Hello,

We fit out welding halls for makers of trailer frames and light girders. We need a nine-axis cantilever gantry welding robot with its own stair and walkway, 24 machines a year. The frames come in by crane, so the working side must stay open.

The frames are up to 6 m long, 2 m wide and 1.5 m high, with seams on every side. The tool mounting is ISO 9409-1-40-4-M6 and carries a 6 kg torch set. We want long moves at 1.5 m/s, lifting at 0.6 m/s, and a return to a taught seam within 0.5 mm. The machine works two shifts a day among spatter and grinding dust.

Welding wire comes in 250 kg drums, 520 mm across and 950 mm high. Our power source with its cooler measures 260 x 660 x 690 mm and weighs 62 kg. Wire must feed cleanly wherever the torch is. The supply is 400 V three-phase.

Leaving aside the swing of the welding arm, everything must stay within 10 x 6.5 m in plan and 8.5 m in height at every position. It stands on a concrete floor that allows 13 t in all. The hall crane lifts 3 t.

Stair, walkway and any other floor should follow ISO 14122-3 and carry a person with tools, 1,500 N, at any point. They are for service only: nobody may be up there while an axis can move.

The maker is a steel fabricator. Its grinder takes work up to 4.5 m long and its press brake folds up to 3 m.

Please tell us plainly where you fall short of any of this.

Regards

**Design reasoning**

**What has to hang out in the air**

The frame lies on an open floor, so everything reaches over it from one side. I give the slides 7 m along the beam (X), 2.5 m across (Y) and 2 m vertically (Z). An inverted six-axis arm, reaching 1,703 mm from its first axis to the wrist centre, gets at the sides. I estimate 845 kg for saddle, ram, arm and torch, and 3.04 t for everything that travels along X.

The worst case is the ram at the boom's tip. There 8.3 kN acts 3.04 m from the boom's root. Stiffness decides the boom, not strength. A 250 mm square tube with a 10 mm wall would hold, but would sag 4 mm (FL³/3EI). A 400 x 550 x 10 mm tube sags 0.45 mm. The ram runs beside the boom, 580 mm from its axis, because a slot through the boom would open the box that resists the twist.

The ram is one rigid 300 mm square tube. A telescope would save height, but adds a second set of guides and their play. The rigid ram tops out at 7.31 m, below the 8.5 m limit, so it stays.

**Columns behind the beam, not under it**

A beam lying on its columns is the obvious layout. But the cables to the carriage need a clear run along the beam, and columns under it would block that run. I hang the beam on the columns' front faces instead, and the cable tray passes beneath it, in front of the columns.

An 8 m beam in one piece would be too long for the grinder and, at about 3.4 t, too heavy for the crane. So there are two 4 m modules of about 1.7 t. Columns at the beam's ends would leave each module held at one end until the joint is made. With the columns 4 m apart, each carries one module at its middle. Two jack screws on a ledge level the module, then eight M16 screws and two pins join the pair.

The columns bend more than the boom does. Moving the ram over its Y travel changes the moment by 8.3 kN x 2.5 m = 21 kN m. Over 4.5 m of 550 x 550 x 12.5 mm tube that is 0.35 mrad, or about 1.4 mm at the ram. A flare reaching 450 mm forward over the lowest 1,550 mm stiffens the foot and moves the anchors toward the load. Filling the tubes with concrete would help further, but 0.525² x 4.85 m³ at 2.4 t/m³ is 3.2 t a column, which breaks the 13 t limit.

**Guides and drives**

The boom and its load overturn the carriage with about 49 kN m. The X rails are 595 mm apart, so each rail sees 82 kN. The ram hangs 530 mm to one side of the carriage's middle, which puts about 60 kN on the end block of three. I take size 55 rails with long roller blocks, rated at 170 kN.

A ball screw can't drive X: a 50 mm screw held over 7 m whips near 120 rpm. All three slides use hardened racks. X has a 5 kW motor, a 10:1 planetary gearbox and a 20-tooth module 4 pinion. Stopping 3.04 t from 1.7 m/s in 550 mm takes 8.0 kN, before the rotor's own inertia, against a peak of 9 kN. The rotor's share must be worked out before the motor is ordered.

On Z, about 545 kg hangs from a pinion of 31.8 mm radius through 16:1. That asks 10.6 N m of the motor's brake, which holds 32. For work on the drive, a 25 mm pin fits through the saddle into holes every 500 mm along the ram.

The buffers are meant for 250 mm/s, not for full speed. A zone switch therefore opens 660, 400 and 220 mm before the X, Y and Z buffers, and the controller checks the braking from there. An automatic lubricator feeds all 14 blocks and the three felt pinions that grease the racks.

**The arm**

Weight beyond the second joint loads that joint, so upper arm, elbow and forearm are A356 aluminium. Base and turret are cast iron. Twenty-four sets a year suit sand casting, with 2° of draft and machining stock on the seats. With the arm stretched level I estimate 440 N m at J2 against 615 rated, and 140 at J3 against 205. A torch centred 100 mm past the flange asks 12 N m of J5, which gives 19. The leads pass through the hollow J1 and J4 reducers and along the axes of J2 and J3. Spatter-proof conduit covers the bundle where it crosses outside; the short leads to the motors of J1 to J3 stay in the open and still need spatter sleeves.

**Wire, power and sixteen lines**

A drum on the floor would need more than 12 m of liner. I put drum and power source on a platform that rides on the carriage; together they add about 0.33 t. Sixteen cables and hoses follow in a 320 mm wide chain of 150 mm bend radius, 7.5 times the thickest cable. The chain glides in a folded tray 6.57 m long. The press brake stops at 3 m, so the tray is three lengths of 2,190 mm.

**Getting people up, and keeping them off**

A stair running straight back from the walkway would make the machine over 9 m deep. It runs parallel to the beam instead: 23 steps of 204 mm rise and 208 mm going, up to a landing, and one more step to a walkway at 4,950 mm.

The platform sweeps over that walkway. It clears the deck by a little over 120 mm, enough for a foot but not for a person. So a scanner watches the stair's foot, and a locked gate closes its head. The drives have torque only while the gate is locked, and it is released only at standstill.

The platform's path leaves no room for a rail on the walkway's front edge, over a drop of 4.95 m. So the front rail stands behind that path, about 20 mm clear of it. It closes the left end too, and leaves 533 mm to walk in. Toe boards 100 mm high line the walkway's back edge and both ends, the landing's outer edges, and the catwalk's outer edge and tip. The front rail has none, because a board there would block the platform's screws, which go in 100 mm above the deck. On the catwalk two knee rails divide the 1,220 mm under the handrail.

**Making and assembling it**

At this volume no piece repays a die. The structure is sawn tube and bar, cut plate and folded sheet, welded. Beam modules, boom and ram are stress relieved and straightened before their rail seats are ground. The carriage and saddle plates are ground on both faces. The other steelwork can be painted as welded.

The order is columns, beam modules, landing, walkway, stair, tray and duct. Then come rails, carriage, boom, and saddle with ram; then platform, equipment and arm. Lids on the duct, a hatch at the boom's tip and covers on the arm give access to the cables later.

**Check against the brief**

- Open working side: met; parked at the left, the machine leaves the beam clear beyond 1.3 m.
- Frames of 6 x 2 x 1.5 m: top and sides lie within the travels and the arm's reach, to be tested with the real torch. The wrist gets no lower than 0.44 m, so low seams need the frame on trestles. The underside is missed unless the frame is turned over. Can your hall turn it, or shall we add a turning fixture? Its weight would count toward the 13 t.
- Tool mounting: met, four M6 on a 40 mm circle with a 25 mm pilot.
- 6 kg at the flange: to be tested in motion. At rest the rated torques cover it on estimated masses, with the torch centred up to 100 mm past the flange.
- 1.5 and 0.6 m/s: to be tested. The slides are laid out for 1.7 and 0.7 m/s, which asks up to 3,800 rpm of their motors. J6 needs 5,800 rpm. The motors must be ordered for that.
- 0.5 mm return: to be tested. X has 0.2 mm of rack backlash and 0.04 mm from its gearbox. The 1.4 mm of column sag repeats, so seams must be taught in place, not taken from a drawing.
- Plan: met for the machine, 8.7 x 5.6 m of 10 x 6.5 m. The control cabinet stands apart and isn't in the model; it too must keep within the plan and the 13 t. Height: met, 7.31 m.
- Mass: met by estimate for the machine, 11.65 t. Heaviest lift: met, about 1.7 t.
- Drum and power source: met, in a 530 mm holder and on an 890 x 780 mm deck. 400 V supply: the drives must be ordered for it. Clean wire feed: to be tested once you add feeder, liner and hose pack, which aren't included. The elbow has holes for a feeder, and boom, Y chain and Z chain keep ways free.
- Two shifts in dust: sealed blocks and automatic grease, but open racks, which still need brushes; life to be worked out from your yearly travel, then tested.
- Nobody aloft in motion: provided for only in part, by scanner and gate; the stop circuit is to be tested. Neither notices someone shut in aloft, so the gate needs a key that each person takes along.
- 1,500 N: strength holds where I have worked it, with about 173 MPa in a walkway joist and about 200 MPa in a catwalk bearer at its first screw, their share of floor and railing included. That takes S355 tube, at 355 MPa; S235 would leave the bearer under 1.2. The catwalk's plate alone would span 1,105 mm between bearers and sag about 7 mm even with the load shared over its full width. So a 40 mm square tube runs under each long edge, and sags 1.6 mm over its 1,065 mm (FL³/48EI); a bearer's tip gives another 3.2 mm at most. The walkway's deck plate, up to 960 mm square between its tubes, would sag between 3.7 mm (edges clamped) and 7.7 mm (hinged) against 4.8 mm, 1/200 of its span. It needs a tube under each field or a closer sum, then a test. Landing, steps and the joists' sag are still to be worked out.
- ISO 14122-3: missed. The walkway has rails on both long sides and both ends, 1,100 mm high with gaps under 360 mm; the 533 mm between them is to be checked against the standard. Toe boards are missing along the front rail, and on the landing toward the walkway and beside the stair. The catwalk is railed on its outer side and at its tip, but not along the boom or at its root, and no way leads to it, so it can't be used yet. The stair climbs 4.78 m in one flight, where the standard allows 4 m, its first step is only 89 mm high, and its treads lack the 10 mm overlap asked for. The gate doesn't cure any of this, and you need to know it before ordering.

**To be done next**

All four hold up release, and the model that follows has none of them yet. The 13 t limit leaves 1.35 t for them, the control cabinet and any turning fixture.

1. Give the catwalk full guarding along the boom and at its root, and a guarded way down from the walkway, 641 mm above it. That way needs a self-closing gate in the front rail that opens only with the carriage parked there, and more room than the 185 mm now left beside the platform. Work out the bearers' strength and X's stopping force again with all the width and weight this adds to the catwalk.
2. Put toe boards on the edges that still lack them. Along the front rail they must come off for the platform's screws.
3. Break the stair with a landing half way, make all its rises equal, overlap its treads by 10 mm, and move the scanner and the column's stop button with its foot.
4. Give the gate's lock a key for each person to take along, and keep the drives off until every key is back.

design.py (build123d, millimetres) builds the pieces and their assembly, and ends with product, the parts list, where each made piece names the folder of its shop programs. Part 1 of 7:

FILE: design.py
"""Nine-axis cantilever gantry welding robot with stair, walkway and an inverted six-axis arm."""

import functools
import itertools
import math
from collections import namedtuple

from build123d import *


# ---------------------------------------------------------------- stock
T2, T3, T5, T6, T8, T10 = 1.9, 3.04, 4.76, 6.35, 7.94, 9.53  # sheet gauges
T13, T19, T25, T32, T38 = 12.7, 19.05, 25.4, 31.75, 38.1  # inch plate
GROUND = 0.4
BEND = {T2: 2.4, T3: 3.8, T5: 6, T8: 16}  # inside bend radii
PILOT_PLAY = 0.05  # off the diameter of each spigot
PINION_PRESS, BEARING_PRESS, PIN_PRESS, BUSH_PRESS = 0.045, 0.02, 0.03, 0.15  # interference on the diameter
LUG_T, LUG_L, LUG_R, BOND_R = 1.6, 20, 3, 4.5
LEAD_IN = 0.4
EDGE_BREAK = 0.3  # on the cut edges that a hand meets
DOWEL_D, DOWEL_L, DOWEL_SUNK, DOWEL_PLAY = 12, 40, 22, 0.03  # each pair is a round pin and a diamond pin
Tube = namedtuple("Tube", "w h wall r")
RAILING, FRAME, GLIDE = Tube(30, 30, 4, 6), Tube(40, 40, 4, 6), Tube(20, 40, 3, 4.5)
BEARER, STRINGER, SILL = Tube(40, 60, 5, 7.5), Tube(100, 80, 6, 9), Tube(40, 80, 3, 5)
COLUMN, BOOM, RAM = Tube(550, 550, 12.5, 25), Tube(400, 550, 10, 15), Tube(300, 300, 8, 16)
ROD_D = 8

# ISO metric screws: pitch, clearance hole, ISO 4762 head and key; ISO 4032 nut across flats and height
PITCH = {3: 0.5, 4: 0.7, 5: 0.8, 6: 1, 8: 1.25, 10: 1.5, 12: 1.75, 14: 2, 16: 2, 18: 1, 20: 2.5, 24: 3}
CLEAR = {3: 3.4, 4: 4.5, 5: 5.5, 6: 6.6, 8: 9, 10: 11, 12: 13.5, 14: 16, 16: 17.5, 20: 22, 24: 26}
HEAD = {3: 5.5, 4: 7, 5: 8.5, 6: 10, 8: 13, 10: 16, 12: 18, 14: 21, 16: 24, 20: 30}
KEY = {3: 2.5, 4: 3, 5: 4, 6: 5, 8: 6, 10: 8, 12: 10, 14: 12, 16: 14, 20: 17}
NUT = {4: (7, 3.2), 6: (10, 5.2), 8: (13, 6.8), 16: (24, 14.8), 18: (24, 4)}  # 18: a sensor's lock nut

# ---------------------------------------------------------------- bought drive parts, catalogue sizes
Guide = namedtuple("Guide", "rail_w rail_h height block_w block_l gap holes block_m depth rail_m pitch sink_d sink_h")
GUIDE_X = Guide(53, 44, 80, 100, 216, 13, (95, 75), 12, 18, 14, 120, 23, 20)  # DIN 645 size 55, long roller blocks
GUIDE_Y = Guide(45, 38, 70, 86, 140, 10, (60, 60), 10, 17, 12, 105, 20, 17)  # DIN 645 size 45
GUIDE_Z = Guide(34, 29, 55, 70, 112, 8, (50, 50), 8, 12, 8, 80, 14, 12)  # DIN 645 size 35
Rack = namedtuple("Rack", "module pitch back width m")  # helical teeth drawn in transverse section
RACK_4, RACK_3 = Rack(4, 40 / 3, 35, 40, 10), Rack(3, 10, 26, 30, 8)
TEETH, RACK_HOLES, FELT_TEETH = 20, 125, {RACK_4: 10, RACK_3: 13}
R4, R3 = (rack.pitch * TEETH / math.tau for rack in (RACK_4, RACK_3))  # pitch radii
Motor = namedtuple("Motor", "frame length pilot pilot_h pcd m flange shaft shaft_l")
M180, M130 = Motor(180, 270, 114.3, 3, 200, 12, 18, 35, 70), Motor(130, 240, 110, 6, 145, 8, 12, 22, 55)
M100, M80 = Motor(100, 185, 95, 3, 115, 8, 10, 19, 55), Motor(80, 150, 70, 3, 90, 5, 8, 19, 35)
M60, M40 = Motor(60, 120, 50, 3, 70, 4, 7, 14, 30), Motor(40, 98, 30, 2.5, 46, 3, 5, 8, 25)
Planet = namedtuple("Planet", "flange length pilot pcd m shaft reach motor ratio")
PLANET_X = Planet(140, 150, 130, 165, 10, 40, 115, M180, 10)
PLANET_Y = Planet(110, 120, 90, 120, 8, 32, 99, M130, 7)
PLANET_Z = Planet(140, 185, 130, 165, 10, 32, 84, M180, 16)
GEARBOX_FLANGE = 20
# Reducers: the case's flange bears at 0, the output face lies at reach, the motor's face wall behind; screws as (circle, count, thread), the clocking pin as (radius, diameter)
Gear = namedtuple("Gear", "od flange spigot sunk reach out hollow offset wall case output pin motor ratio")
J1 = Gear(250, 22, 200, 14, 60, 160, 44, 78, 40, (228, 8, 10), (124, 8, 12), (62, 10), M100, 120)
J2 = Gear(189, 20, 150, 14, 50, 124, 0, 0, 50, (172, 12, 8), (96, 12, 10), (30, 8), M100, 121)
J3 = Gear(133, 16, 104, 10, 42, 84, 0, 0, 32, (120, 8, 6), (62, 8, 8), (16, 6), M80, 108)
J4 = Gear(146, 12, 118, 8, 44, 96, 22, 42, 30, (133, 8, 5), (52, 6, 6), (38, 6), M60, 75)
J5 = Gear(80, 8, 62, 5, 24, 46, 0, 0, 0, (71, 6, 4), (24, 6, 4), (19.5, 3), M40, 80)
J6 = Gear(74, 7, 54, 4, 24, 40, 0, 0, 18, (64, 6, 3), (16, 6, 4), (16, 3), M40, 50)
SPUR, J4_TEETH, J4_WAVE = Rack(1, math.pi, 0, 9, 0), (24, 60), 30  # J4: a spur pair spans the offset to the hollow wave generator
OUTPUT_PROUD, OUTPUT_SUNK = 5, 3  # an output stands out of its case, and sinks into the next link
BUFFER_D, BUFFER_H, STOP_W, STOP_L = 50, 60, 50, 120
SWITCH_L, SWITCH_GAP, BUTTON_SCREWS = 100, 4, [(-45, 0), (45, 0)]
CHAIN_W, X_CHAIN_W, CHAIN_H, CHAIN_SIDE, CHAIN_BAR, CHAIN_PITCH = 220, 320, 40, 10, 5, 62
CHAIN_TONGUE, CHAIN_END_T, CHAIN_CHEEK, CHAIN_PLAY = 30, 10, 3, 0.1  # end brackets
CHAIN_EAR, X_CHAIN_EAR = CHAIN_W / 2 + 14, X_CHAIN_W / 2 - 23  # screws of the fixed ends
CHAIN_TOW = (-85, 85)  # screws of the moving ends
# Cables and hoses in their order across duct, tray and X chain; every chain bends them to 7.5 diameters or more
LINES = {"work": 18, "gas": 11, "mains": 20, "weld bus": 8, "x power": 13, "x encoder": 8, "z encoder": 8, "z power": 13, "y power": 12, "y encoder": 8,
         "earth": 8, "j1 j2": 13, "j3 j4": 13, "j5 j6": 13, "arm signal": 13, "control": 11}
LANE_GAP = 4
LANE_EDGES = list(itertools.accumulate(d + LANE_GAP for d in LINES.values()))
X_LANES = {name: edge - (d + LANE_GAP + LANE_EDGES[-1]) / 2 for (name, d), edge in zip(LINES.items(), LANE_EDGES)}
Y_LANES = {"z encoder": -26, "z power": -12, "y power": 7, "y encoder": 18, "earth": 27.5, "j1 j2": 42, "j3 j4": 57, "j5 j6": 75, "arm signal": 90}  # a third stays free for the hose pack
Z_LANES = {"arm signal": -42, "j5 j6": -24, "j3 j4": 0, "j1 j2": 24, "earth": 42}
DUCT_WAYS = {x: LINES[name] for name, x in X_LANES.items()}
RAM_WAYS = {x: LINES[name] for name, x in Z_LANES.items()} | {side * x: 13 for side in (-1, 1) for x in (57, 72, 87)}  # six for the hose pack
CLAMP_W, CLAMP_OVER, CLAMP_EDGE = 20, 8, 11
GROMMET_D, LEAD_GROMMET_D, BARB, PLUG_SQUEEZE, SOURCE_INLET = 40, 16, 0.8, 1, 6
DISTRIBUTOR, DISTRIBUTOR_SCREWS, GREASE_LIFT = (90, 40, 20), [(-37, 0), (37, 0)], 14  # grease lines run this far off their plate

# ---------------------------------------------------------------- columns
COLUMN_X, COLUMN_Y, COLUMN_H = (2000, 6000), 520, 4850  # COLUMN_Y: the face that carries the beam
BASE_W, BASE_L, BASE_Y, BASE_R = 900, 1240, 545, 60
ANCHORS = [(x, y) for x in (-315, -105, 105, 315) for y in (-578, 578)] + [(x, y) for x in (-408, 408) for y in (-480, -240, 240, 480)]
JACK_HOLES = [(x, y) for x in (-408, -210, 0, 210, 408) for y in (-578, 578)] + [(x, y) for x in (-408, 408) for y in (-360, -110, 110, 360)]
FLARE_W, FLARE_OUT, FLARE_H = 500, 450, 1550
FLARE_LEAN = math.atan2(FLARE_OUT, FLARE_H)
DIAPHRAGM_Z, DIAPHRAGM_HOLE = (500, 4350, 4800), 300  # within a welder's reach from the ends
HEAD_W, HEAD_H = 750, 660
HEAD_BOLTS = [(x, z) for x in (-330, 330) for z in (-270, -90, 90, 270)]
LEDGE, LEDGE_GAP, LEDGE_JACKS, JACK_OUT, JACK_L = (80, 50, 400), 10, (-150, 150), 50, 70  # a module is levelled on two jack screws

# ---------------------------------------------------------------- beam
MODULE = 4000
END_T = T32 - 2 * GROUND
BEAM_L, SPAN = 2 * MODULE, MODULE - 2 * END_T
WEB_Y, WEB_T, WEB_Z0, WEB_Z1 = (120, 420), 12, 4215, 4885
WEB_H, WEB_Z, BEAM_BACK = WEB_Z1 - WEB_Z0, (WEB_Z0 + WEB_Z1) / 2, WEB_Y[1] + WEB_T
CHORD_W, CHORD_T = 370, 20
BEAM_TOP = WEB_Z1 + CHORD_T
END_Z, WINDOW_Y, WINDOW_Z = (4185, 4930), (175, 395), (4360, 4745)
FRONT_BOLTS = [(88, z) for z in (4390, 4460, 4640)]
JOINT_BOLTS = FRONT_BOLTS + [(475, z) for z in (4270, 4410, 4550, 4690, 4830)]  # back row
JOINT_DOWELS = [(88, 4590), (475, 4590)]
RIB_X = (800, 1640, 2000, 2360, 3200)
SEAT_T = 60 - GROUND
X_SEAT_Y, X_RAIL_Z, X_PITCH_Z = WEB_Y[0] - SEAT_T, (4235, 4830), 4719
END_Y = (X_SEAT_Y, COLUMN_Y)  # flush with the seats, so that rails and rack bear across the joint
LOW_SEAT_H, TOP_SEAT_H = 80, 165
X_RAIL_HOLES = range(80, MODULE, GUIDE_X.pitch)
X_RACK_HOLES = [RACK_HOLES * (k + 0.5) for k in range(MODULE // RACK_HOLES)]
X_RAIL_END = 5  # rails and rack are butt-jointed sets, each drawn as one length
X_STOP_Y, X_STOP_Z = 30, 4410
X_STOP_PLATE = [(0, 4355), (170, 4355), (170, 4700), (64, 4700), (64, 4610), (0, 4580)]  # cut away for the pinion

# ---------------------------------------------------------------- walkway, landing, stair
DECK_Y0, DECK_Y1, DECK_Z = 20, 1060, BEAM_TOP + FRAME.h
JOIST_X, JOIST_BOLT_Y = (55, 1000, 2000, 3000, 3945), (180, 380)
KNEE = 210
POST_H, POST_Y, ROD_Z, RETURN_Y, TOE_H = 1070, 1038, (360, 720), 475, 100  # the front rail runs along RETURN_Y, behind the platform's path
POST_X = [RAILING.w / 2 + k * (MODULE - RAILING.w) / 4 for k in range(5)]
FAR_POST_X = [MODULE + RAILING.w / 2 + k * 1160 for k in range(3)]
END_POST_X, END_POST_Y = BEAM_L - RAILING.w / 2, (DECK_Y0 + FRAME.w + RAILING.w / 2, POST_Y)
POST_PAD = (JOIST_X[0] - FRAME.w / 2, 120)  # under the posts that stand beside a joist
STEPS, RISE, GOING = 23, 204, 208
STAIR_X, STAIR_Y0, STAIR_Y1, STAIR_Z = 1584, 1180, 2050, T6 + SILL.h
STAIR_W, STAIR_Y, SLOPE = STAIR_Y1 - STAIR_Y0, (STAIR_Y0 + STAIR_Y1) / 2, math.atan2(RISE, GOING)
STAIR_END = STAIR_X + STEPS * GOING + T3
STAIR_POSTS, STAIR_POST_H, STAIR_POST_BACK, STAIR_ROD_DROP = (3, 7, 11, 15, 19, 23), 1000, RAILING.w / 2, (300, 610)  # each post is welded up a riser
STAIR_FOOT_X, STAIR_ANCHORS = (1515, 1850), [(1548, -300), (1548, 300)]
STAIR_HEAD_H, STAIR_BOLTS = 370, [(y, -80) for y in (-300, 0, 300)]
LANDING_X, LANDING_Y0, LANDING_Y1, LANDING_Z = STAIR_END - T3, 1065, 2055, STAIR_Z + STEPS * RISE
LANDING_POST_H, LANDING_ROD_Z = 1100, (160, 475, 795)
LANDING_POST_Y, LANDING_END_Y, LANDING_RETURN_X = 2035, (1165, 1297), 7685
BRACKET_X, BRACKET_H, BRACKET_TIP = (STAIR_END + T19, 7800), 480, 80
BRACKET_FOOT_W = 90  # a bracket plate on each side of its screws
BRACKET_BOLTS = [(BRACKET_FOOT_W / 2, -z) for z in (30, 80, 130, 360, 440)]
BUTTON_Z, BUTTON_PAD = 5350, (110, 50)  # stop buttons on the landing and the catwalk
SCANNER_Y, SCANNER_Z, SCANNER_SCREWS = 980, 1450, [(-50, 0), (50, 0)]  # on the near column's inner side; its upright field cuts across the stair
GATE_W, GATE_LIFT, GATE_SWING, GATE_BUFFER_AT = 715, 100, 90, 650  # the interlocked gate at the stair's head opens onto the landing
HINGE_D, HINGE_H, HINGE_PIN, HINGE_REACH, HINGE_T, HINGE_Z = 20, 50, 12, 40, 6, (300, 950)
GUARD_LOCK, GUARD_LOCK_Z, GUARD_BASE, GUARD_SCREWS = (130, 40, 40), 600, (180, 40), [(-80, 0), (80, 0)]
TONGUE, TONGUE_STOP, TONGUE_PLAY, TONGUE_SCREWS, GUARD_EAR_T = (24, 4, 25), 15, 3, [(-25, 0), (25, 0)], 8

# ---------------------------------------------------------------- tray and duct
TRAY_X, TRAY_L, TRAY_Y, TRAY_Z, TRAY_H = 1430, 2190, 150, 3615, 130
TRAY_W = X_CHAIN_W + 14  # its walls guide the chain with 4 mm a side
TRAY_PORT, TRAY_PORT_AT = (250, 44, 10), (145, 40)  # the cables come in under the level of the glide bars
TRAY_FOOT_W, TRAY_FOOT_H, TRAY_BOLT_X, TRAY_BOLT_Z = 120, 325, (-38, 38), (3320, 3520)
DUCT_L, DUCT_W, DUCT_H, DUCT_Y, DUCT_Z, DUCT_LIP = 1750, 280, 85, 805, 40, 25
DUCT_SCREWS, DUCT_BOLT_Y, DUCT_SLOT, LID_SCREW_IN, LID_LIFT = (150, 1600), (-120, 120), (40, 10, 100), 12, 5
DUCT_WELD, DUCT_PORT, DUCT_GLAND, DUCT_BUTTON, DUCT_ROW = 250, 520, 900, 1250, 34  # connectors, gland and stop button, on the side toward the stair
WELD_SCREWS, WELD_WAYS = (-60, 60), {"work": -20, "gas": 25}
DUCT_EARTH = (150, 40)
DUCT_FITTING_SCREWS = (DUCT_PORT - 170, DUCT_PORT + 170, *(DUCT_WELD + x for x in WELD_SCREWS), *(DUCT_BUTTON + x for x, _ in BUTTON_SCREWS))
FAN_AT, FAN_R, FAN_RIB, FAN_SPOKES, FAN_BOLTS = (640, 3590), 305, 12, 7, [(32, 32), (280, 20)]
X_CHAIN_R, X_CHAIN_BEND, X_CHAIN_RUNS = 150, 7930, (59 * CHAIN_PITCH, 2 * CHAIN_PITCH)
X_TOW_Z, X_CHAIN_DIVE, X_CHAIN_REVERSE_R = TRAY_Z + TRAY_H + 10, 32, 300  # the moving end runs low in the tray; reverse bend links lay the upper run on the glide bars
X_CHAIN_DROP = TRAY_Z + T3 + 2 * X_CHAIN_R + CHAIN_H + CHAIN_PLAY + CHAIN_END_T - X_TOW_Z
X_CHAIN_CROWN = X_CHAIN_BEND - X_CHAIN_R * math.tan(math.radians(X_CHAIN_DIVE / 2))
X_CHAIN_DIP = X_CHAIN_CROWN - X_CHAIN_DROP / math.tan(math.radians(X_CHAIN_DIVE))
X_CHAIN_END = X_CHAIN_DIP - X_CHAIN_REVERSE_R * math.tan(math.radians(X_CHAIN_DIVE / 2)) - X_CHAIN_RUNS[1]
X_CHAIN_NECK = X_CHAIN_W - 2 * (CHAIN_CHEEK + CHAIN_PLAY)  # the end links are narrower, so that the bracket lies flush with the chain
X_RISER, X_RISER_Y = 7155, 60  # where the cables rise at a slant over the tray's front wall
GLIDE_X, GLIDE_Y, DUCT_CLAMP = 2430, (TRAY_W - GLIDE.w) / 2 - T3, (DUCT_Y, DUCT_Z + 2 * DUCT_L + CLAMP_W / 2 + 2)
RAMP_L, RAMP_T, RAMP_ANGLE = GLIDE_X - TRAY_X, 5, 2.3  # the ramps carry the upper run over the cables' entry to the tray's mouth
RAMP_NOSE_L, RAMP_NOSE_R, RAMP_NOSE_ANGLE = 15, 25, 30

# ---------------------------------------------------------------- carriage, platform, boom, catwalk
X_STROKE, Y_STROKE, Z_STROKE = (-6950, 50), (-25, 2475), (0, 2000)
TRIP, OVERTRAVEL = 10, 20  # past each end of a stroke: the limit switch opens, the buffer is met
X_ZONE, Y_ZONE, Z_ZONE = 660, 400, 220  # a zone switch opens this far before each buffer; from full speed X stops in 550, Y in 320 and Z in 80
X_RANGE, Y_RANGE, Z_RANGE = ((low - OVERTRAVEL, high + OVERTRAVEL) for low, high in (X_STROKE, Y_STROKE, Z_STROKE))
CARRIAGE_X, CARRIAGE_W, CARRIAGE_Z0, CARRIAGE_Z1, CARRIAGE_T = 7450, 1040, 4100, 5075, T38 - 2 * GROUND
CARRIAGE_STEP = (295, 4895)  # the corner that the Z chain's frame passes
CARRIAGE_BACK = X_SEAT_Y - GUIDE_X.height
CARRIAGE_FRONT = CARRIAGE_BACK - CARRIAGE_T
X_BLOCKS = [(x, z) for z in X_RAIL_Z for x in (-330, 0, 330)]
X_DRIVE = (-430, X_PITCH_Z - R4)
X_FELT = (X_DRIVE[0] + FELT_TEETH[RACK_4] * RACK_4.pitch, X_DRIVE[1])
X_STRIKER_L = 2 * (BEAM_L - STOP_L - BUFFER_H - CARRIAGE_X - X_RANGE[1])
STRIKER_W, STRIKER_H = 50, 70
X_SWITCHES = [(side * (BEAM_L - STOP_L - CARRIAGE_X - X_STROKE[1] - TRIP), X_STOP_Z) for side in (-1, 1)]  # they sense the stop posts
X_ZONE_SWITCH, X_CAM_H, X_CAM_EAR = (415, 4767), 50, (26, 12)  # its cams lie between rack and rail
X_CAM_X = [CARRIAGE_X + X_ZONE_SWITCH[0] + end + side * X_ZONE / 2 for end, side in zip(X_RANGE, (1, -1))]
X_CAM_SCREWS = [side * (X_ZONE + X_CAM_EAR[0]) / 2 for side in (-1, 1)]
X_DISTRIBUTOR, CARRIAGE_BONDS = (0, 4530), [(-20, 4150), (30, 4150)]
ROOT_X, ROOT_Z, ROOT_T = (-330, 290), (4200, 5030), T25 - GROUND
ROOT_BOLTS = [(x, z) for x in (-292, 252) for z in (4235, 4490, 4750, 4930)]
ROOT_DOWELS = [(-292, 4600), (252, 4600)]
TOW_W, TOW_BOLTS = 120, [(-130, 4135), (-60, 4135)]
TOW_RIB = [(20, 0), (380, 0), (380, 10), (90, 45), (50, 90), (50, 330), (10, 385), (0, 385), (0, 20)]
BOX_AT, BOX_SIZE, BOX_WALL, BOX_SCREWS = (420, 4610), (160, 240, 72), 3, [(0, -100), (0, 100)]
LID_SCREWS = [(x, y) for x in (-72, 72) for y in (-112, 112)]
GLANDS = [(x, 44) for x in (-54, -36, -18, 18, 36, 54)] + [(-32, 60), (27, 60)] + [(x, 26) for x in (-27, -9, 9, 27)]
SWITCH_PLUGS, SUPPLY_PLUG, PUMP_PLUG, BUTTON_PLUG = [(12.5 * k - 31, -16) for k in range(6)], (-15, 21), (14, 21), (26, 10)
ZONE_PLUGS = [(10, 10), (27, 21), (25, -23)]
BACKUP_PLUGS = [(12 * k - 30, -16) for k in range(6)]
CELL_AT, CELL_PEGS = (-30, 18), [(2.8, 6), (49.2, -6)]  # holder of the AA lithium cell
LUBRICATOR_AT, LUBRICATOR_SCREWS = (-430, 4515), [(-55, 0), (55, 0)]
BOARD_SIZE, BOARD_HOLES, SPACER_H = (90, 60, 1.6), [(x, y) for x in (-40, 40) for y in (-25, 25)], 10
PLATFORM_X0, PLATFORM_X1, PLATFORM_Y0, PLATFORM_Y1, PLATFORM_SKIRT = 6710, 7600, -340, 440, 100
PLATFORM_Z = CARRIAGE_Z1 + FRAME.h + T5
PLATFORM_JOIST_X, PLATFORM_FOOT_H = (6850, 7150, 7480), 100
PLATFORM_BOLTS = [(x, 5050) for x in (-480, -380, -130, 110)]
REAR_SKIRT = FRAME.h + T5  # ISO 13854: skirt, joists and knees leave over 120 for a foot on the walkway
PLATFORM_KNEE = [(0, 28), (0, -95), (15, -95), (30, -40), (30, 0), (150, 0), (150, 28)]  # beside its joist; the leg stays in front of the walkway's edge
DRUM_AT, DRUM_D, DRUM_H, HOOD_H = (7300, -45), 520, 950, 330
HOLDER_H, HOLDER_D, HOLDER_SLOT_Z = 540, 530, (245, 362, 478)
SOURCE_AT, SOURCE_SIZE, SOURCE_SCREWS = (6850, 97), (260, 660, 690), [(x, y) for x in (-90, 90) for y in (-250, 250)]
SOURCE_PORTS = [(6905, -86), (6905, -140)]  # work lead and gas; mains and bus
BOOM_X0, BOOM_Z0, BOOM_L = 7200, 4320, 3375
BOOM_X, BOOM_X1, BOOM_Z, BOOM_Z1 = BOOM_X0 + BOOM.w / 2, BOOM_X0 + BOOM.w, BOOM_Z0 + BOOM.h / 2, BOOM_Z0 + BOOM.h
BOOM_Y0 = CARRIAGE_FRONT - ROOT_T
BOOM_Y1 = BOOM_Y0 - BOOM_L
TIP_W, TIP_H, TIP_T, HATCH_AT, HATCH_W, KNOB_AT, EYE_X = 505, 560, T38, (55, -45), 400, (0, 30), 0
HATCH_SCREWS = [(x, z) for x in (-180, 180) for z in (-180, 180)]
BOOM_VENT, HAUNCH_EYE, SADDLE_EYE_Y = (-1470, 4765), (420, 105), -130
HAUNCH = [(0, 0), (1570, 0), (1470, 70), (820, 130), (0, 145)]
ROOT_RIB, ROOT_RIB_Z = [(0, 0), (420, 0), (420, 15), (0, 75)], (4350, 4440, 4540)
Y_SEAT_X, Y_RAIL_Z, Y_PITCH_Z = BOOM_X1 + SEAT_T, (4385, 4805), 4896
Y_LOW_SEAT_H, Y_TOP_SEAT_H = 70, 120
Y_RAIL_HOLES, Y_RACK_HOLES = range(85, BOOM_L - 20, GUIDE_Y.pitch), range(160, 2900, RACK_HOLES)  # from the root
Y_STOP_X, Y_STOP_Z = 7665, 4680
Y_CHAIN_X, Y_CHAIN_R, Y_CHAIN_BEND, Y_CHAIN_RUNS = 7390, 100, -1762, (2 * CHAIN_PITCH, 24 * CHAIN_PITCH)  # 240 of the moving run is left at the root buffer
BOOM_PORTS, PORT_ROW = ((-330, -1), (-1990, 1)), [(33 * (k - 2.5), -50 * (k % 2)) for k in range(6)]  # cables go in below and come out on top; two ways stay free for the hose pack
CATWALK_X, CATWALK_Y0, CATWALK_Y1, CATWALK_Z = 6490, -165, -3395, BOOM_Z0 - T19
CATWALK_POST_Y, CATWALK_POST_H, CATWALK_ROD_Z = (-190, -1160, -2265, -3370), 1220, (410, 820)
CATWALK_TOE_L = (CATWALK_POST_Y[0] - CATWALK_POST_Y[-1] + RAILING.w) / 3
CATWALK_EDGE_X = (CATWALK_X + FRAME.w / 2, BOOM_X0 - 5 - FRAME.w / 2)  # tubes under the plate's long edges, between the bearers
CATWALK_BOLT_X, CATWALK_PAD = (-120, 120), (320, 80)

# ---------------------------------------------------------------- saddle and ram; (y, z) on the saddle count y from the ram's axis
SADDLE_BACK, SADDLE_T = Y_SEAT_X + GUIDE_Y.height, T32 - 2 * GROUND
SADDLE_FRONT = SADDLE_BACK + SADDLE_T
SADDLE_TOP = 5305
SADDLE = [(-300, 4330), (480, 4330), (480, 4760), (410, 4830), (410, 5000), (300, 5070), (300, SADDLE_TOP), (-170, SADDLE_TOP), (-300, 4950)]
Z_SEAT_X, Z_SEAT_W, Z_SEAT_T = SADDLE_FRONT + GUIDE_Z.height, 40, 15 - GROUND
RAM_X, RAM_Y, FLANGE_Z, RAM_L = Z_SEAT_X + Z_SEAT_T + RAM.w / 2, -3100, 2420, 2820
FLANGE_SIZE, FLANGE_T = (360, 390), T32 - GROUND
RAM_Z0 = FLANGE_Z + FLANGE_T
RAM_Z1 = RAM_Z0 + RAM_L
RAM_CAP = [(-190, -158), (158, -158), (158, 150), (-130, 150), (-130, 205), (-190, 205), (-190, 70), (-158, 70), (-158, -70), (-190, -70)]  # notched for the pinion
Z_RAIL_Y, Z_RAIL_HOLES, Z_RACK_HOLES = 110, range(50, RAM_L - 30, GUIDE_Z.pitch), range(620, RAM_L - 60, RACK_HOLES)
Y_BLOCKS = [(y, z) for z in Y_RAIL_Z for y in (-200, 310)]
Z_BLOCKS = [(y, z) for y in (-Z_RAIL_Y, Z_RAIL_Y) for z in (4560, 5025)]
Y_DRIVE, Z_DRIVE = (340, Y_PITCH_Z + R3), (0, 5215)
Y_FELT, Z_FELT = (Y_DRIVE[0] - FELT_TEETH[RACK_3] * RACK_3.pitch, Y_DRIVE[1]), (0, Z_DRIVE[1] - FELT_TEETH[RACK_3] * RACK_3.pitch)
Y_RACK_L, Y_RACK_LEAD, Z_RACK_L, Z_RACK_LEAD = 2800, 225, 2260, 55  # lead: from the pinion to the near end
Y_STRIKER = (BOOM_Y1 + STOP_L + BUFFER_H - Y_RANGE[0], BOOM_Y0 - STOP_L - BUFFER_H - Y_RANGE[1])
Y_SWITCHES = [(y - RAM_Y, Y_STOP_Z) for y in (BOOM_Y1 + STOP_L - Y_STROKE[0] + TRIP, BOOM_Y0 - STOP_L - Y_STROKE[1] - TRIP)]
Z_SWITCHES = [(-15, 4950), (-55, 4950)]
Y_ZONE_SWITCH, Z_ZONE_SWITCH = (250, 4560), (10, 4920)
Z_CAM_Z = (Z_ZONE_SWITCH[1] - Z_RANGE[0] - Z_ZONE, Z_ZONE_SWITCH[1] - Z_RANGE[1])  # lower ends of the zone cams, beside the rack
Y_CAM_Y = [RAM_Y + Y_ZONE_SWITCH[0] + end + side * Y_ZONE / 2 for end, side in zip(Y_RANGE, (1, -1))]
Y_CAM_H = Y_STOP_X + STOP_W / 2 - BOOM_X1
LOCK_AT, LOCK_D, LOCK_LIFTS = (-50, 5010), 25, range(0, Z_STROKE[1] + 1, 500)  # a service pin through saddle and ram holds the ram while its motor is off
SADDLE_DISTRIBUTORS, SADDLE_BONDS, RAM_BOND_Z = [(-215, 5010), (340, 4500)], [(45, 4990), (185, 5030)], 2500
Z_STOP_X, Z_STOP_Y, Z_STOP_L, CAM_SIZE = 55, 180, 80, (14, 20, 60)
Y_TOW_W, Y_TOW_Y = 90, -155
Y_TOW_BOLTS = [(Y_TOW_Y + y, 5180) for y in (-25, 25)]
TROUGH_W, TROUGH_H, TROUGH_Z, TROUGH_L = 240, 85, 2615, 2625
Z_CHAIN_R, Z_CHAIN_BEND, Z_CHAIN_RUNS = 200, 5370, (18 * CHAIN_PITCH, 3 * CHAIN_PITCH)  # runs on ram and saddle; 106 of the first is left at the upper buffer
TROUGH_ROW = T3 + CHAIN_H / 2  # from the ram to the middle of chain and cables
TROUGH_CLAMP_Z, TROUGH_TOW_Z = 2640, Z_CHAIN_BEND - Z_CHAIN_RUNS[0] - CHAIN_TONGUE / 2
Z_CHAIN_Y = RAM_Y + RAM.h / 2 + TROUGH_ROW + Z_CHAIN_R
Z_FRAME_Y, Z_FRAME_Z, Z_FRAME_DROP = Z_CHAIN_Y + Z_CHAIN_R + CHAIN_H / 2 + CHAIN_PLAY + CHAIN_END_T, Z_CHAIN_BEND - Z_CHAIN_RUNS[1] - CHAIN_TONGUE / 2, 180

# ---------------------------------------------------------------- arm: z away from its foot, x forward
SHOULDER, UPPER_ARM, ELBOW_OFFSET, FOREARM, WRIST = (160, 440), 760, 225, 750, 100
ARM_SIDE = -75  # the output faces of J2 and J3
FOOT_W, FOOT_T, FOOT_BOLTS, FOOT_DOWELS = 350, 22, 145, [(110, -158), (110, 158)]  # screws and dowels
DRUM_R, BASE_H, BASE_DECK = 172, 178, (100, 120)
TRUNK_X, TRUNK_W, TRUNK_H = -370, 160, 165
ARM_LID_X, ARM_LID_SCREWS = (-368, -197), [(x, y) for x in (-345, -215) for y in (-72, 72)]
SILL_X, SILL_H, GASKET_T, GASKET_GAP = (-212, -178), 12, 2, 1.7  # a cast sill closes the rim under the lid; the gasket is squeezed to its gap
POWER_AT, POWER_CUTOUT, SIGNAL_AT, SOCKET_D = (-234, 0), (35, 86), (-280, -Z_LANES["arm signal"]), 30  # size 16B housing and M23 socket
POWER_SCREWS, SIGNAL_SCREWS = (32, 103), 32
ARM_BOARD_AT, ARM_EARTH, LID_EARTH = (-305, -22), (-38, 0), (-335, 48)
J1_STOP_R, STOP_PIN_D, STOP_PIN_L, STOP_PIN_LAP = 137, 20, 60, 15  # a pin in the base and one in the turret meet at 171.6 degrees each way
MARK_D, MARK_DEPTH = 3, 2  # zero marks, in line across each joint at 0 degrees
TURRET_Z, TURRET_R = BASE_DECK[1] + J1.reach, 168
J4_X = 248  # from the elbow's axis
STOCK, DRAFT = 2.5, 2  # on machined faces of castings; degrees
# Rows of the flowing bodies: station, across from and to, below and above the parting, fullness
TURRET_ROWS = [(12, 26, 150, -30, 22, 4), (62, 34, 192, -30, 20, 4), (112, 42, 224, -30, 20, 4), (162, 50, 246, -30, 20, 4), (212, 56, 258, -30, 20, 4), (262, 58, 262, -30, 20, 4)]
HUB_R, HUB_H, HUB_FLOOR, HUB_RIM, UPPER_PARTING = (112, 82), 88, 16, 16, 44
UPPER_ROWS = [(40, -88, 88, -38, 38, 3), (176, -80, 48, -38, 38, 3), (312, -76, 40, -37, 37, 3), (448, -63, 41, -35, 35, 3), (584, -50, 46, -34, 34, 3), (720, -58, 58, -34, 34, 3)]
UPPER_WALL, PORT_D = 8, 22
# The arm's harness: diameter and place in the bundle of each axis's power lead and encoder lead
HARNESS = {"j1": ((8, -13, 9), (4, -7.5, 15)), "j2": ((8, 1, 16.5), (4, 8.5, 13.5)), "j3": ((7, -1, 8.6), (4, 4.8, 6.4)),
           "j4": ((6, -2, -7.4), (4, 3.4, -7.2)), "j5": ((5, -2.6, 2.2), (3, 2.2, 2.4)), "j6": ((5, 2.6, -2.2), (3, -2.2, -2.4))}
CORE_D, EARTH_CORES = 3.6, {"turret": (-9, -7), "upper arm": (-7.4, 2.6), "elbow": (-6.6, -2), "forearm": (6.4, 1)}
GRIP_L = 18  # rubber grip on the turret's side of J1; the harness twists between it and the base's sockets
SLEEVE_D, SLEEVE_BORE, SLEEVE_R, SLEEVE_GRIP = 32, 27, 40, 0.4  # conduit round the harness
SLEEVE_Y, SLEEVE_END, SLEEVE_Z, SLEEVE_CLAMP_Y = ARM_SIDE - HUB_H - 50, ARM_SIDE - HUB_H + 8, 100, -100
WASHER_RING = 22  # width of the steel rings under the output screws of J2 and J3
HOSE_D, HOSE_HOLES = 8.4, [(160, -40), (380, 15), (630, -22)]  # for a hose pack's holder; the mill holds the casting by them
HOSE_PLUG_AT, HOSE_PLUG_L = (36, 32.5, 32.5), 6  # outer ends of their plugs, from the parting
ELBOW_R, ROLL_R, ROLL_COVER_R, ROLL_COVER_Z, ROLL_COVER_L = 82, 92, 58, ELBOW_OFFSET + 26, 145
ROLL_PORT, ROLL_SOCKET = 100, (ROLL_COVER_R + 2, ROLL_COVER_R + 22)  # where the harness enters the roll motor's cover, at 45 degrees
ROLL_PORT_X = J4_X - J4.wall - ROLL_PORT
CABLE_TUBE_L, CABLE_TUBE_BORE, CABLE_TUBE_COLLAR = 60, 18, (26, 1.5)  # lines the hollow J4
CABLE_TUBE_PRESS, CABLE_TUBE_PLAY = 0.1, 0.4  # on the diameter: in the elbow, and in the reducer
NECK_ROWS = [(20, -58, 66, -30, 17, 3), (74, -40, 128, -29, 17, 3), (128, 6, 168, -26, 19, 3), (181, 64, 184, -25, 23, 3), (234, 141, 189, -32, 32, 3)]
FEEDER_HOLES = [(90, 10), (75, 80), (165, 115)]  # for a wire feeder's bracket
FOREARM_ROOT = J4_X + J4.reach - FOREARM  # from the wrist's centre
FOREARM_ROWS = [(-452, -61, 61, -61, 61, 2), (-386, -60, 78, -59, 59, 2.4), (-320, -56, 98, -57, 57, 2.8), (-254, -54, 100, -55, 55, 3), (-188, -53, 80, -54, 54, 3), (-122, -44, 44, -52, 52, 3)]
FOREARM_ROOM = [(-444, -50, 50, -50, 50, 2), (-380, -49, 69, -48, 48, 2.4), (-316, -45, 88, -46, 46, 2.8), (-252, -43, 89, -43, 43, 3), (-188, -43, 69, -39, 39, 3), (-130, -38, 38, -38, 38, 3)]
FORK_ROOM_R, FORK_ROOM_Y, FORK_ROOM_EDGE, BULKHEAD = 41, 40, 5, 12  # the core's square end keeps the fork's corners light
BELT_SPAN, CHEEK_R, FORK_GAP, FORK_DEPTH, CHEEK_FLOOR, CHEEK_FACE, POCKET_R = 190, 50, 39, 112, 49, 64, 42
TURRET_EARTH, UPPER_EARTH, ELBOW_EARTH, FOREARM_EARTH = (-J1.offset, -60), (18, 0), (0, 50), (-92, -22)
THROAT_D, WINDOW_D, COVER_H, COVER_SCREW_X = 66, 58, 18, (-62, -128)
PULLEY_D, PULLEY_Y, PULLEY_W, BELT_W, BELT_T, PLATE_SCREW = 31, 63, 11, 9, 2, 35
PULLEY_PLAY, SET_SCREW_L = 0.02, 8
WRIST_SIDE, WRIST_BORE, RING_SPIGOT = 37, 54, 3
FLAT_PLUGS, FLAT_PLUG_R = ((-14, -26), (-96, -86)), 25.5  # power and encoder plugs of the 40 frame motors, whose leads leave along the motor
COUPLER_AT, COUPLER = (-95, 22), (44, 24, 16)  # where the J6 motor's short leads plug in, under the cheek's cover
SLACK_R, SLACK_X, SLACK_Y = 40, -50, (-67, -72)  # those leads make one loose turn round the stub axle, which winds and unwinds with J5
TOOL_D, TOOL_T, TOOL_PILOT, TOOL_SCREWS = 50, 14, 25, (40, 4, 6)  # ISO 9409-1-40-4-M6
WRIST_FRONT = WRIST - TOOL_T - J6.reach - J6.wall + RING_SPIGOT
WRIST_PROFILE = [(-68, 30), (-8, 47), (WRIST_FRONT, 37)]  # tail, belly and nose: x, radius
AXLE_D, AXLE_SHOULDER, AXLE_PILOT, AXLE_BORE, AXLE_SCREWS = 25, 28, 38, 16, (49, 4, 4)
BEARING_D, BEARING_W, JOURNAL_D = 37, 7, AXLE_D - 0.02  # 6805, floating on a g6 journal
JOURNAL_L = BEARING_W + 0.3  # the J5 reducer alone locates the wrist along its axis

# ---------------------------------------------------------------- features that many pieces share
EAST, WEST, NORTH, SOUTH, UP, DOWN = (1, 0, 0), (-1, 0, 0), (0, 1, 0), (0, -1, 0), (0, 0, 1), (0, 0, -1)
ON_BASE = (Align.CENTER, Align.CENTER, Align.MIN)
Feature = namedtuple("Feature", "kind d at way depth")
FEATURES = []  # the drilled, tapped and milled features, in the order in which they are modelled


def facing(at, way, x=None):
    return Location(Plane(at, x_dir=x, z_dir=way))


def yz(x, y, z):
    """A sketch in y and z that grows toward +x."""
    return facing((x, y, z), EAST, NORTH)


def xz(x, y, z):
    """A sketch in x and z that grows toward -y."""
    return facing((x, y, z), SOUTH, EAST)


def level(z, points):
    return [(x, y, z) for x, y in points]


def ring(circle, count, x=0):
    """A bolt circle whose holes straddle the x axis."""
    return [(x + circle / 2 * math.cos((k + 0.5) * math.tau / count), circle / 2 * math.sin((k + 0.5) * math.tau / count)) for k in range(count)]


def fours(centres, along, across=0):
    return [(x + i * along / 2, y + j * (across or along) / 2) for x, y in centres for i in (-1, 1) for j in (-1, 1)]


def clamp_screws(ways):
    return [(side * (max(ways) + ways[max(ways)] / 2 + CLAMP_EDGE), 0) for side in (-1, 1)]


def clamp_over(ways):
    """From the middle of a clamp's cables to its top."""
    return max(ways.values()) / 2 + CLAMP_OVER


def corners(across, along):
    return [(across[0], along[0]), (across[1], along[0]), (across[1], along[1]), (across[0], along[1])]


def outline(points, radius=0, mode=Mode.ADD):
    """A polygon with rounded corners in the sketch at hand."""
    face = Face(Wire.make_polygon(points))
    add(face.fillet_2d(radius, face.vertices()) if radius else face, mode=mode)


def holes(d, mouths, depth, way=DOWN, kind="drill", frame=Location()):
    """Holes in the part at hand. Kinds: drill, ream, tap (through), blind (tapped), bore (a milled fit), seat (finished by a boring head), line (bored from the far side), pocket, face, mark."""
    planes = [Plane(frame * facing(mouth, way)) for mouth in mouths]
    with Locations(*planes):
        Cylinder(d / 2, depth, align=ON_BASE, mode=Mode.SUBTRACT)
        if kind == "blind":
            core, drilled = (d - PITCH[d]) / 2, depth + 2 * PITCH[d]
            Cylinder(core, drilled, align=ON_BASE, mode=Mode.SUBTRACT)
            with Locations((0, 0, drilled)):
                Cone(core, 0, 0.6 * core, align=ON_BASE, mode=Mode.SUBTRACT)
        if kind == "mark":
            with Locations((0, 0, depth)):
                Cone(d / 2, 0, 0.3 * d, align=ON_BASE, mode=Mode.SUBTRACT)
    FEATURES.extend(Feature(kind, d, plane.origin, plane.z_dir, depth) for plane in planes)


def zero_mark(mouth, way):
    holes(MARK_D, [mouth], MARK_DEPTH, way, "mark")


def rounds(d, z0, z1, at=((0, 0),), mode=Mode.ADD):
    with Locations(*level(z0, at)):
        Cylinder(d / 2, z1 - z0, align=ON_BASE, mode=mode)


def block(x, y, z, mode=Mode.ADD):
    with Locations((x[0], y[0], z[0])):
        Box(x[1] - x[0], y[1] - y[0], z[1] - z[0], align=Align.MIN, mode=mode)


def break_edges(faces):
    """Chamfers all round these faces of the part at hand."""
    chamfer(faces.edges(), EDGE_BREAK)


def plate(points, thickness, radius=0, broken=False):
    with BuildPart() as part:
        with BuildSketch():
            outline(points, radius)
        extrude(amount=thickness)
        if broken:
            break_edges(part.faces().filter_by(Plane.XY))
    return part.part


def slab(width, length, thickness, radius=0, broken=False):
    return plate(corners((-width / 2, width / 2), (-length / 2, length / 2)), thickness, radius, broken)


def tube(size, length, start=0, end=0):
    """A hollow section along z; start and end are mitres in radians, rising with x."""
    with BuildPart() as part:
        with BuildSketch(Plane.XY.offset(-size.w)):
            RectangleRounded(size.w, size.h, size.r)
            RectangleRounded(size.w - 2 * size.wall, size.h - 2 * size.wall, size.r - size.wall, mode=Mode.SUBTRACT)
        extrude(amount=length + 2 * size.w)
        split(bisect_by=Plane((0, 0, 0), z_dir=(-math.sin(start), 0, math.cos(start))), keep=Keep.TOP)
        split(bisect_by=Plane((0, 0, length), z_dir=(-math.sin(end), 0, math.cos(end))), keep=Keep.BOTTOM)
    return part.part


def rod(length):
    with BuildPart() as part:
        Cylinder(ROD_D / 2, length, align=ON_BASE)
    return part.part


def folded(length, width, legs, t, broken=False):
    """Sheet along x with its underside at z = 0, folded up at y = 0 and y = width; a leg of 0 stays unfolded."""
    inner, outer = BEND[t], BEND[t] + t
    y0, y1, top = 0 if legs[0] else -2 * outer, width, max(legs)
    with BuildPart() as part:
        with BuildSketch(Plane.YZ):
            outline(corners((y0, y1), (0, top + 2 * outer)), outer)
            outline(corners((y0 + t, y1 - t), (t, top + 2 * outer - t)), inner, Mode.SUBTRACT)
            outline(corners((0, width), (0, top)), mode=Mode.INTERSECT)
            if 0 < legs[0] < top:
                outline(corners((0, t), (legs[0], top)), mode=Mode.SUBTRACT)
        extrude(amount=length)
        if broken:
            unfolded = [] if legs[0] else part.faces().group_by(Axis.Y)[0]
            break_edges(part.faces().filter_by(Plane.YZ) + part.faces().filter_by(Plane.XY).filter_by_position(Axis.Z, outer, top + t) + unfolded)
    return part.part

def turned(profile):
    """A piece of revolution about z, from (radius, z) corners."""
    with BuildPart() as part:
        with BuildSketch(Plane.XZ):
            outline(profile)
        revolve(axis=Axis.Z)
    return part.part


def lean(height):
    return abs(height) * math.tan(math.radians(DRAFT))


def barrel(radius, z0, z1, edge):
    """A cast boss about z, widest at the parting z = 0, with rounded rims."""
    with BuildPart() as part:
        with BuildSketch(Plane.XZ) as section:
            outline([(0, z0), (radius - lean(z0), z0), (radius, 0), (radius - lean(z1), z1), (0, z1)])
            fillet([v for v in section.vertices() if v.X > 1 and abs(v.Y) > 1], edge)
        revolve(axis=Axis.Z)
    return part.part


def dish(radius, depth, edge):
    """A cast recess about z: its floor at z = 0, opening upward with draft."""
    with BuildPart() as part:
        Cone(radius, radius + lean(depth), depth, align=ON_BASE)
        fillet(part.edges().filter_by(GeomType.CIRCLE).sort_by(Axis.Z)[0], edge)
    return part.part


def section(x, y0, y1, below, above, fullness):
    """A superellipse across x whose halves lean in from the parting z = 0."""
    middle, half, edges = (y0 + y1) / 2, (y1 - y0) / 2, []
    for high in (above, below):
        turns = [k * math.pi / 200 for k in range(201)]
        rise = [math.sin(t) ** (2 / fullness) if 0 < k < 200 else 0 for k, t in enumerate(turns)]
        fine = Wire.make_polygon([(x, middle + (half - lean(high) * r) * math.copysign(abs(math.cos(t)) ** (2 / fullness), math.cos(t)), high * r) for t, r in zip(turns, rise)], close=False)
        ways = [Vector(0, -lean(high), way * high).normalized() * (fine.length / 12) for way in (1, -1)]
        points = [Vector(x, y1, 0), *(fine.position_at(k / 12) for k in range(1, 12)), Vector(x, y0, 0)]
        edges.append(Edge.make_spline(points, ways, parameters=list(range(13)), scale=False))
    return Wire(edges)


def flowing(rows, wall=0):
    """A smooth body along x through its rows; with a wall, the room inside it."""
    return Solid.make_loft([section(x, y0 + wall, y1 - wall, below + wall, above - wall, n) for x, y0, y1, below, above, n in rows])


# ---------------------------------------------------------------- columns
def make_base_plate():
    with BuildPart() as part:
        with BuildSketch():
            RectangleRounded(BASE_W, BASE_L, BASE_R)
            Circle(50, mode=Mode.SUBTRACT)  # grout vent
        extrude(amount=T38)
        break_edges(part.faces().filter_by(Plane.XY))
        holes(CLEAR[24], level(T38, ANCHORS), T38)
        holes(20, level(T38, JACK_HOLES), T38, kind="tap")
    return part.part


def make_column_shaft():
    """Both columns are drilled alike, so that either takes the duct."""
    half, duct_y = COLUMN.w / 2, DUCT_Y - COLUMN_Y - COLUMN.h / 2
    with BuildPart() as part:
        add(tube(COLUMN, COLUMN_H))
        holes(10, [(x, -half, z - T38) for x in TRAY_BOLT_X for z in TRAY_BOLT_Z], COLUMN.wall, NORTH, "tap")
        holes(8, [(-half, duct_y + y, DUCT_Z + k * DUCT_L + s - T38) for k in (0, 1) for s in DUCT_SCREWS for y in DUCT_BOLT_Y], COLUMN.wall, EAST, "tap")
        holes(8, [(-half, FAN_AT[0] + y - COLUMN_Y - half, FAN_AT[1] + z - T38) for y, z in FAN_BOLTS], COLUMN.wall, EAST, "tap")
        holes(6, [(-half, duct_y + DUCT_EARTH[1], DUCT_Z + DUCT_EARTH[0] - T38)], COLUMN.wall, EAST, "tap")
        holes(6, [(-half, DUCT_CLAMP[0] + y - COLUMN_Y - half, DUCT_CLAMP[1] - T38) for y, _ in clamp_screws(DUCT_WAYS)], COLUMN.wall, EAST, "tap")
        holes(6, [(half, SCANNER_Y - COLUMN_Y - half, SCANNER_Z + z - T38) for z, _ in SCANNER_SCREWS], COLUMN.wall, WEST, "tap")
    return part.part


def make_column_cap():
    return slab(COLUMN.w - 10, COLUMN.h - 10, T10, COLUMN.r)


def make_diaphragm():
    """The fitter trims it to the tube's bore; drawn without that play."""
    side = COLUMN.w - 2 * COLUMN.wall
    with BuildPart() as part:
        with BuildSketch():
            RectangleRounded(side, side, 40)
            Circle(DIAPHRAGM_HOLE / 2, mode=Mode.SUBTRACT)
        extrude(amount=T10)
    return part.part


def make_flare_side():
    return plate([(0, 0), (0, FLARE_H), (-FLARE_OUT, 0)], T13, broken=True)


def make_flare_front():
    slant = math.hypot(FLARE_OUT, FLARE_H)
    return plate(corners((T13 - FLARE_W / 2, FLARE_W / 2 - T13), (T13 * math.tan(FLARE_LEAN), slant - T13 / math.tan(FLARE_LEAN))), T13)


def make_column_head():
    with BuildPart() as part:
        add(slab(HEAD_W, HEAD_H, T25, 20))
        holes(CLEAR[20], level(T25, HEAD_BOLTS), T25)
    return part.part


def make_beam_ledge():
    depth, height, length = LEDGE
    with BuildPart() as part:
        Box(*LEDGE, align=ON_BASE)
        holes(20, [(depth / 2 - JACK_OUT, height / 2, length / 2 + x) for x in LEDGE_JACKS], height, SOUTH, "tap")
    return part.part


# ---------------------------------------------------------------- beam: its bars run along z, from the inside of an end flange
def make_beam_flange():
    with BuildPart() as part:
        with BuildSketch():
            outline(corners(END_Y, [z - WEB_Z for z in END_Z]), 20)
            outline(corners(WINDOW_Y, [z - WEB_Z for z in WINDOW_Z]), 20, Mode.SUBTRACT)
        extrude(amount=END_T)
        break_edges(part.faces().filter_by(Plane.XY))
        holes(CLEAR[16], sunk(JOINT_BOLTS, END_T), END_T)
        holes(DOWEL_D, sunk(JOINT_DOWELS, END_T), END_T, kind="ream")
    return part.part


def make_bottom_chord():
    return slab(CHORD_W, CHORD_T, SPAN)


def make_top_chord():
    with BuildPart() as part:
        Box(CHORD_W, CHORD_T, SPAN, align=ON_BASE)
        holes(12, [(y - WEB_Y[0] - CHORD_W / 2, CHORD_T / 2, x - END_T) for x in JOIST_X for y in JOIST_BOLT_Y], CHORD_T, SOUTH, "tap")
    return part.part


def make_front_web():
    return slab(WEB_T, WEB_H, SPAN)


def make_back_web():
    with BuildPart() as part:
        Box(WEB_T, WEB_H, SPAN, align=ON_BASE)
        holes(12, [(WEB_T / 2, LANDING_Z - FRAME.h + z - WEB_Z, x + dx - MODULE - END_T) for x in BRACKET_X for dx, z in BRACKET_BOLTS], WEB_T, WEST, "tap")
    return part.part


def make_beam_rib():
    with BuildPart() as part:
        with BuildSketch() as sketch:
            Rectangle(WEB_Y[1] - WEB_Y[0] - WEB_T, WEB_H)
            chamfer(sketch.vertices(), 20)
            SlotOverall(380, 150, rotation=90, mode=Mode.SUBTRACT)
        extrude(amount=T10)
    return part.part


def make_beam_pad():
    with BuildPart() as part:
        Box(HEAD_W, WEB_H, T32, align=ON_BASE)
        holes(20, level(T32, HEAD_BOLTS), T32, kind="tap")
    return part.part


def make_x_lower_seat():
    with BuildPart() as part:
        Box(SEAT_T, LOW_SEAT_H, SPAN, align=ON_BASE)
        holes(GUIDE_X.rail_m, [(-SEAT_T / 2, 0, x - END_T) for x in X_RAIL_HOLES], 26, EAST, "blind")
    return part.part


def make_x_upper_seat():
    middle = WEB_Z1 - TOP_SEAT_H / 2
    with BuildPart() as part:
        Box(SEAT_T, TOP_SEAT_H, SPAN, align=ON_BASE)
        holes(GUIDE_X.rail_m, [(-SEAT_T / 2, X_RAIL_Z[1] - middle, x - END_T) for x in X_RAIL_HOLES], 26, EAST, "blind")
        holes(RACK_4.m, [(-SEAT_T / 2, X_PITCH_Z + rack_line(RACK_4) - middle, x - END_T) for x in X_RACK_HOLES], 20, EAST, "blind")
        holes(6, [(-SEAT_T / 2, X_ZONE_SWITCH[1] - middle, (x + s) % MODULE - END_T) for x in X_CAM_X for s in X_CAM_SCREWS], 16, EAST, "blind")
    return part.part


def make_x_stop_plate():
    with BuildPart() as part:
        add(plate([(y, z - X_STOP_Z) for y, z in X_STOP_PLATE], T25, 10, broken=True))
        holes(CLEAR[16], [(y, z - X_STOP_Z, T25) for y, z in FRONT_BOLTS], T25)
    return part.part


def make_stop_post():
    with BuildPart() as part:
        Box(STOP_W, STOP_W, STOP_L, align=ON_BASE)
        holes(12, [(0, 0, STOP_L)], 25, kind="blind")
    return part.part


def make_x_zone_cam():
    ear, thick = X_CAM_EAR
    end = [(X_ZONE / 2, -X_CAM_H), (X_ZONE / 2, -thick), (X_ZONE / 2 + ear, -thick), (X_ZONE / 2 + ear, 0)]
    with BuildPart() as part:
        add(plate(end + [(-x, y) for x, y in reversed(end)], T13, 3, broken=True))
        holes(CLEAR[6], [(x, -thick, T13 / 2) for x in X_CAM_SCREWS], thick, NORTH)
    return part.part


# ---------------------------------------------------------------- walkway
def make_walkway_stringer():
    return tube(FRAME, MODULE)


def make_walkway_joist():
    along = [DECK_Y1 - FRAME.w - y for y in JOIST_BOLT_Y]
    with BuildPart() as part:
        add(tube(FRAME, DECK_Y1 - DECK_Y0 - 2 * FRAME.w))
        holes(20, [(0, FRAME.h / 2, s) for s in along], FRAME.wall, SOUTH)
        holes(CLEAR[12], [(0, -FRAME.h / 2, s) for s in along], FRAME.wall, NORTH)
    return part.part


def make_walkway_knee():
    return plate([(0, -KNEE), (KNEE, -8), (KNEE, 0), (0, 0)], T8)


def make_deck_plate():
    """Half a module long; the other half is the same plate turned over."""
    with BuildPart() as part:
        with BuildSketch():
            Rectangle(MODULE / 2, DECK_Y1 - DECK_Y0, align=Align.MIN)
            with Locations(*[(x, y - DECK_Y0) for x in JOIST_X[:3] for y in JOIST_BOLT_Y]):
                Circle(10, mode=Mode.SUBTRACT)  # for the key
        extrude(amount=T5)
        break_edges(part.faces().filter_by(Plane.XY))
    return part.part


def post(height, rod_heights):
    with BuildPart() as part:
        add(tube(RAILING, height))
        holes(ROD_D + 0.3, [(-RAILING.w / 2, 0, z) for z in rod_heights], RAILING.w, EAST)
    return part.part


def make_walkway_post():
    return post(POST_H, ROD_Z)


def make_post_pad():
    return slab(*POST_PAD, T13)


def make_button_pad():
    with BuildPart() as part:
        add(slab(*BUTTON_PAD, T10, 5))
        holes(4, level(T10, BUTTON_SCREWS), T10, kind="tap")
    return part.part


def make_handrail_cap():
    return slab(RAILING.w - 2, RAILING.h - 2, T2, RAILING.r - 1)


def make_long_handrail():
    return tube(RAILING, MODULE)


def make_long_rod():
    return rod(MODULE)


def make_short_handrail():
    return tube(RAILING, FAR_POST_X[-1] - FAR_POST_X[0] + RAILING.w)


def make_short_rod():
    return rod(FAR_POST_X[-1] - FAR_POST_X[0] + RAILING.w)


def make_return_handrail():
    return tube(RAILING, POST_Y - RETURN_Y)
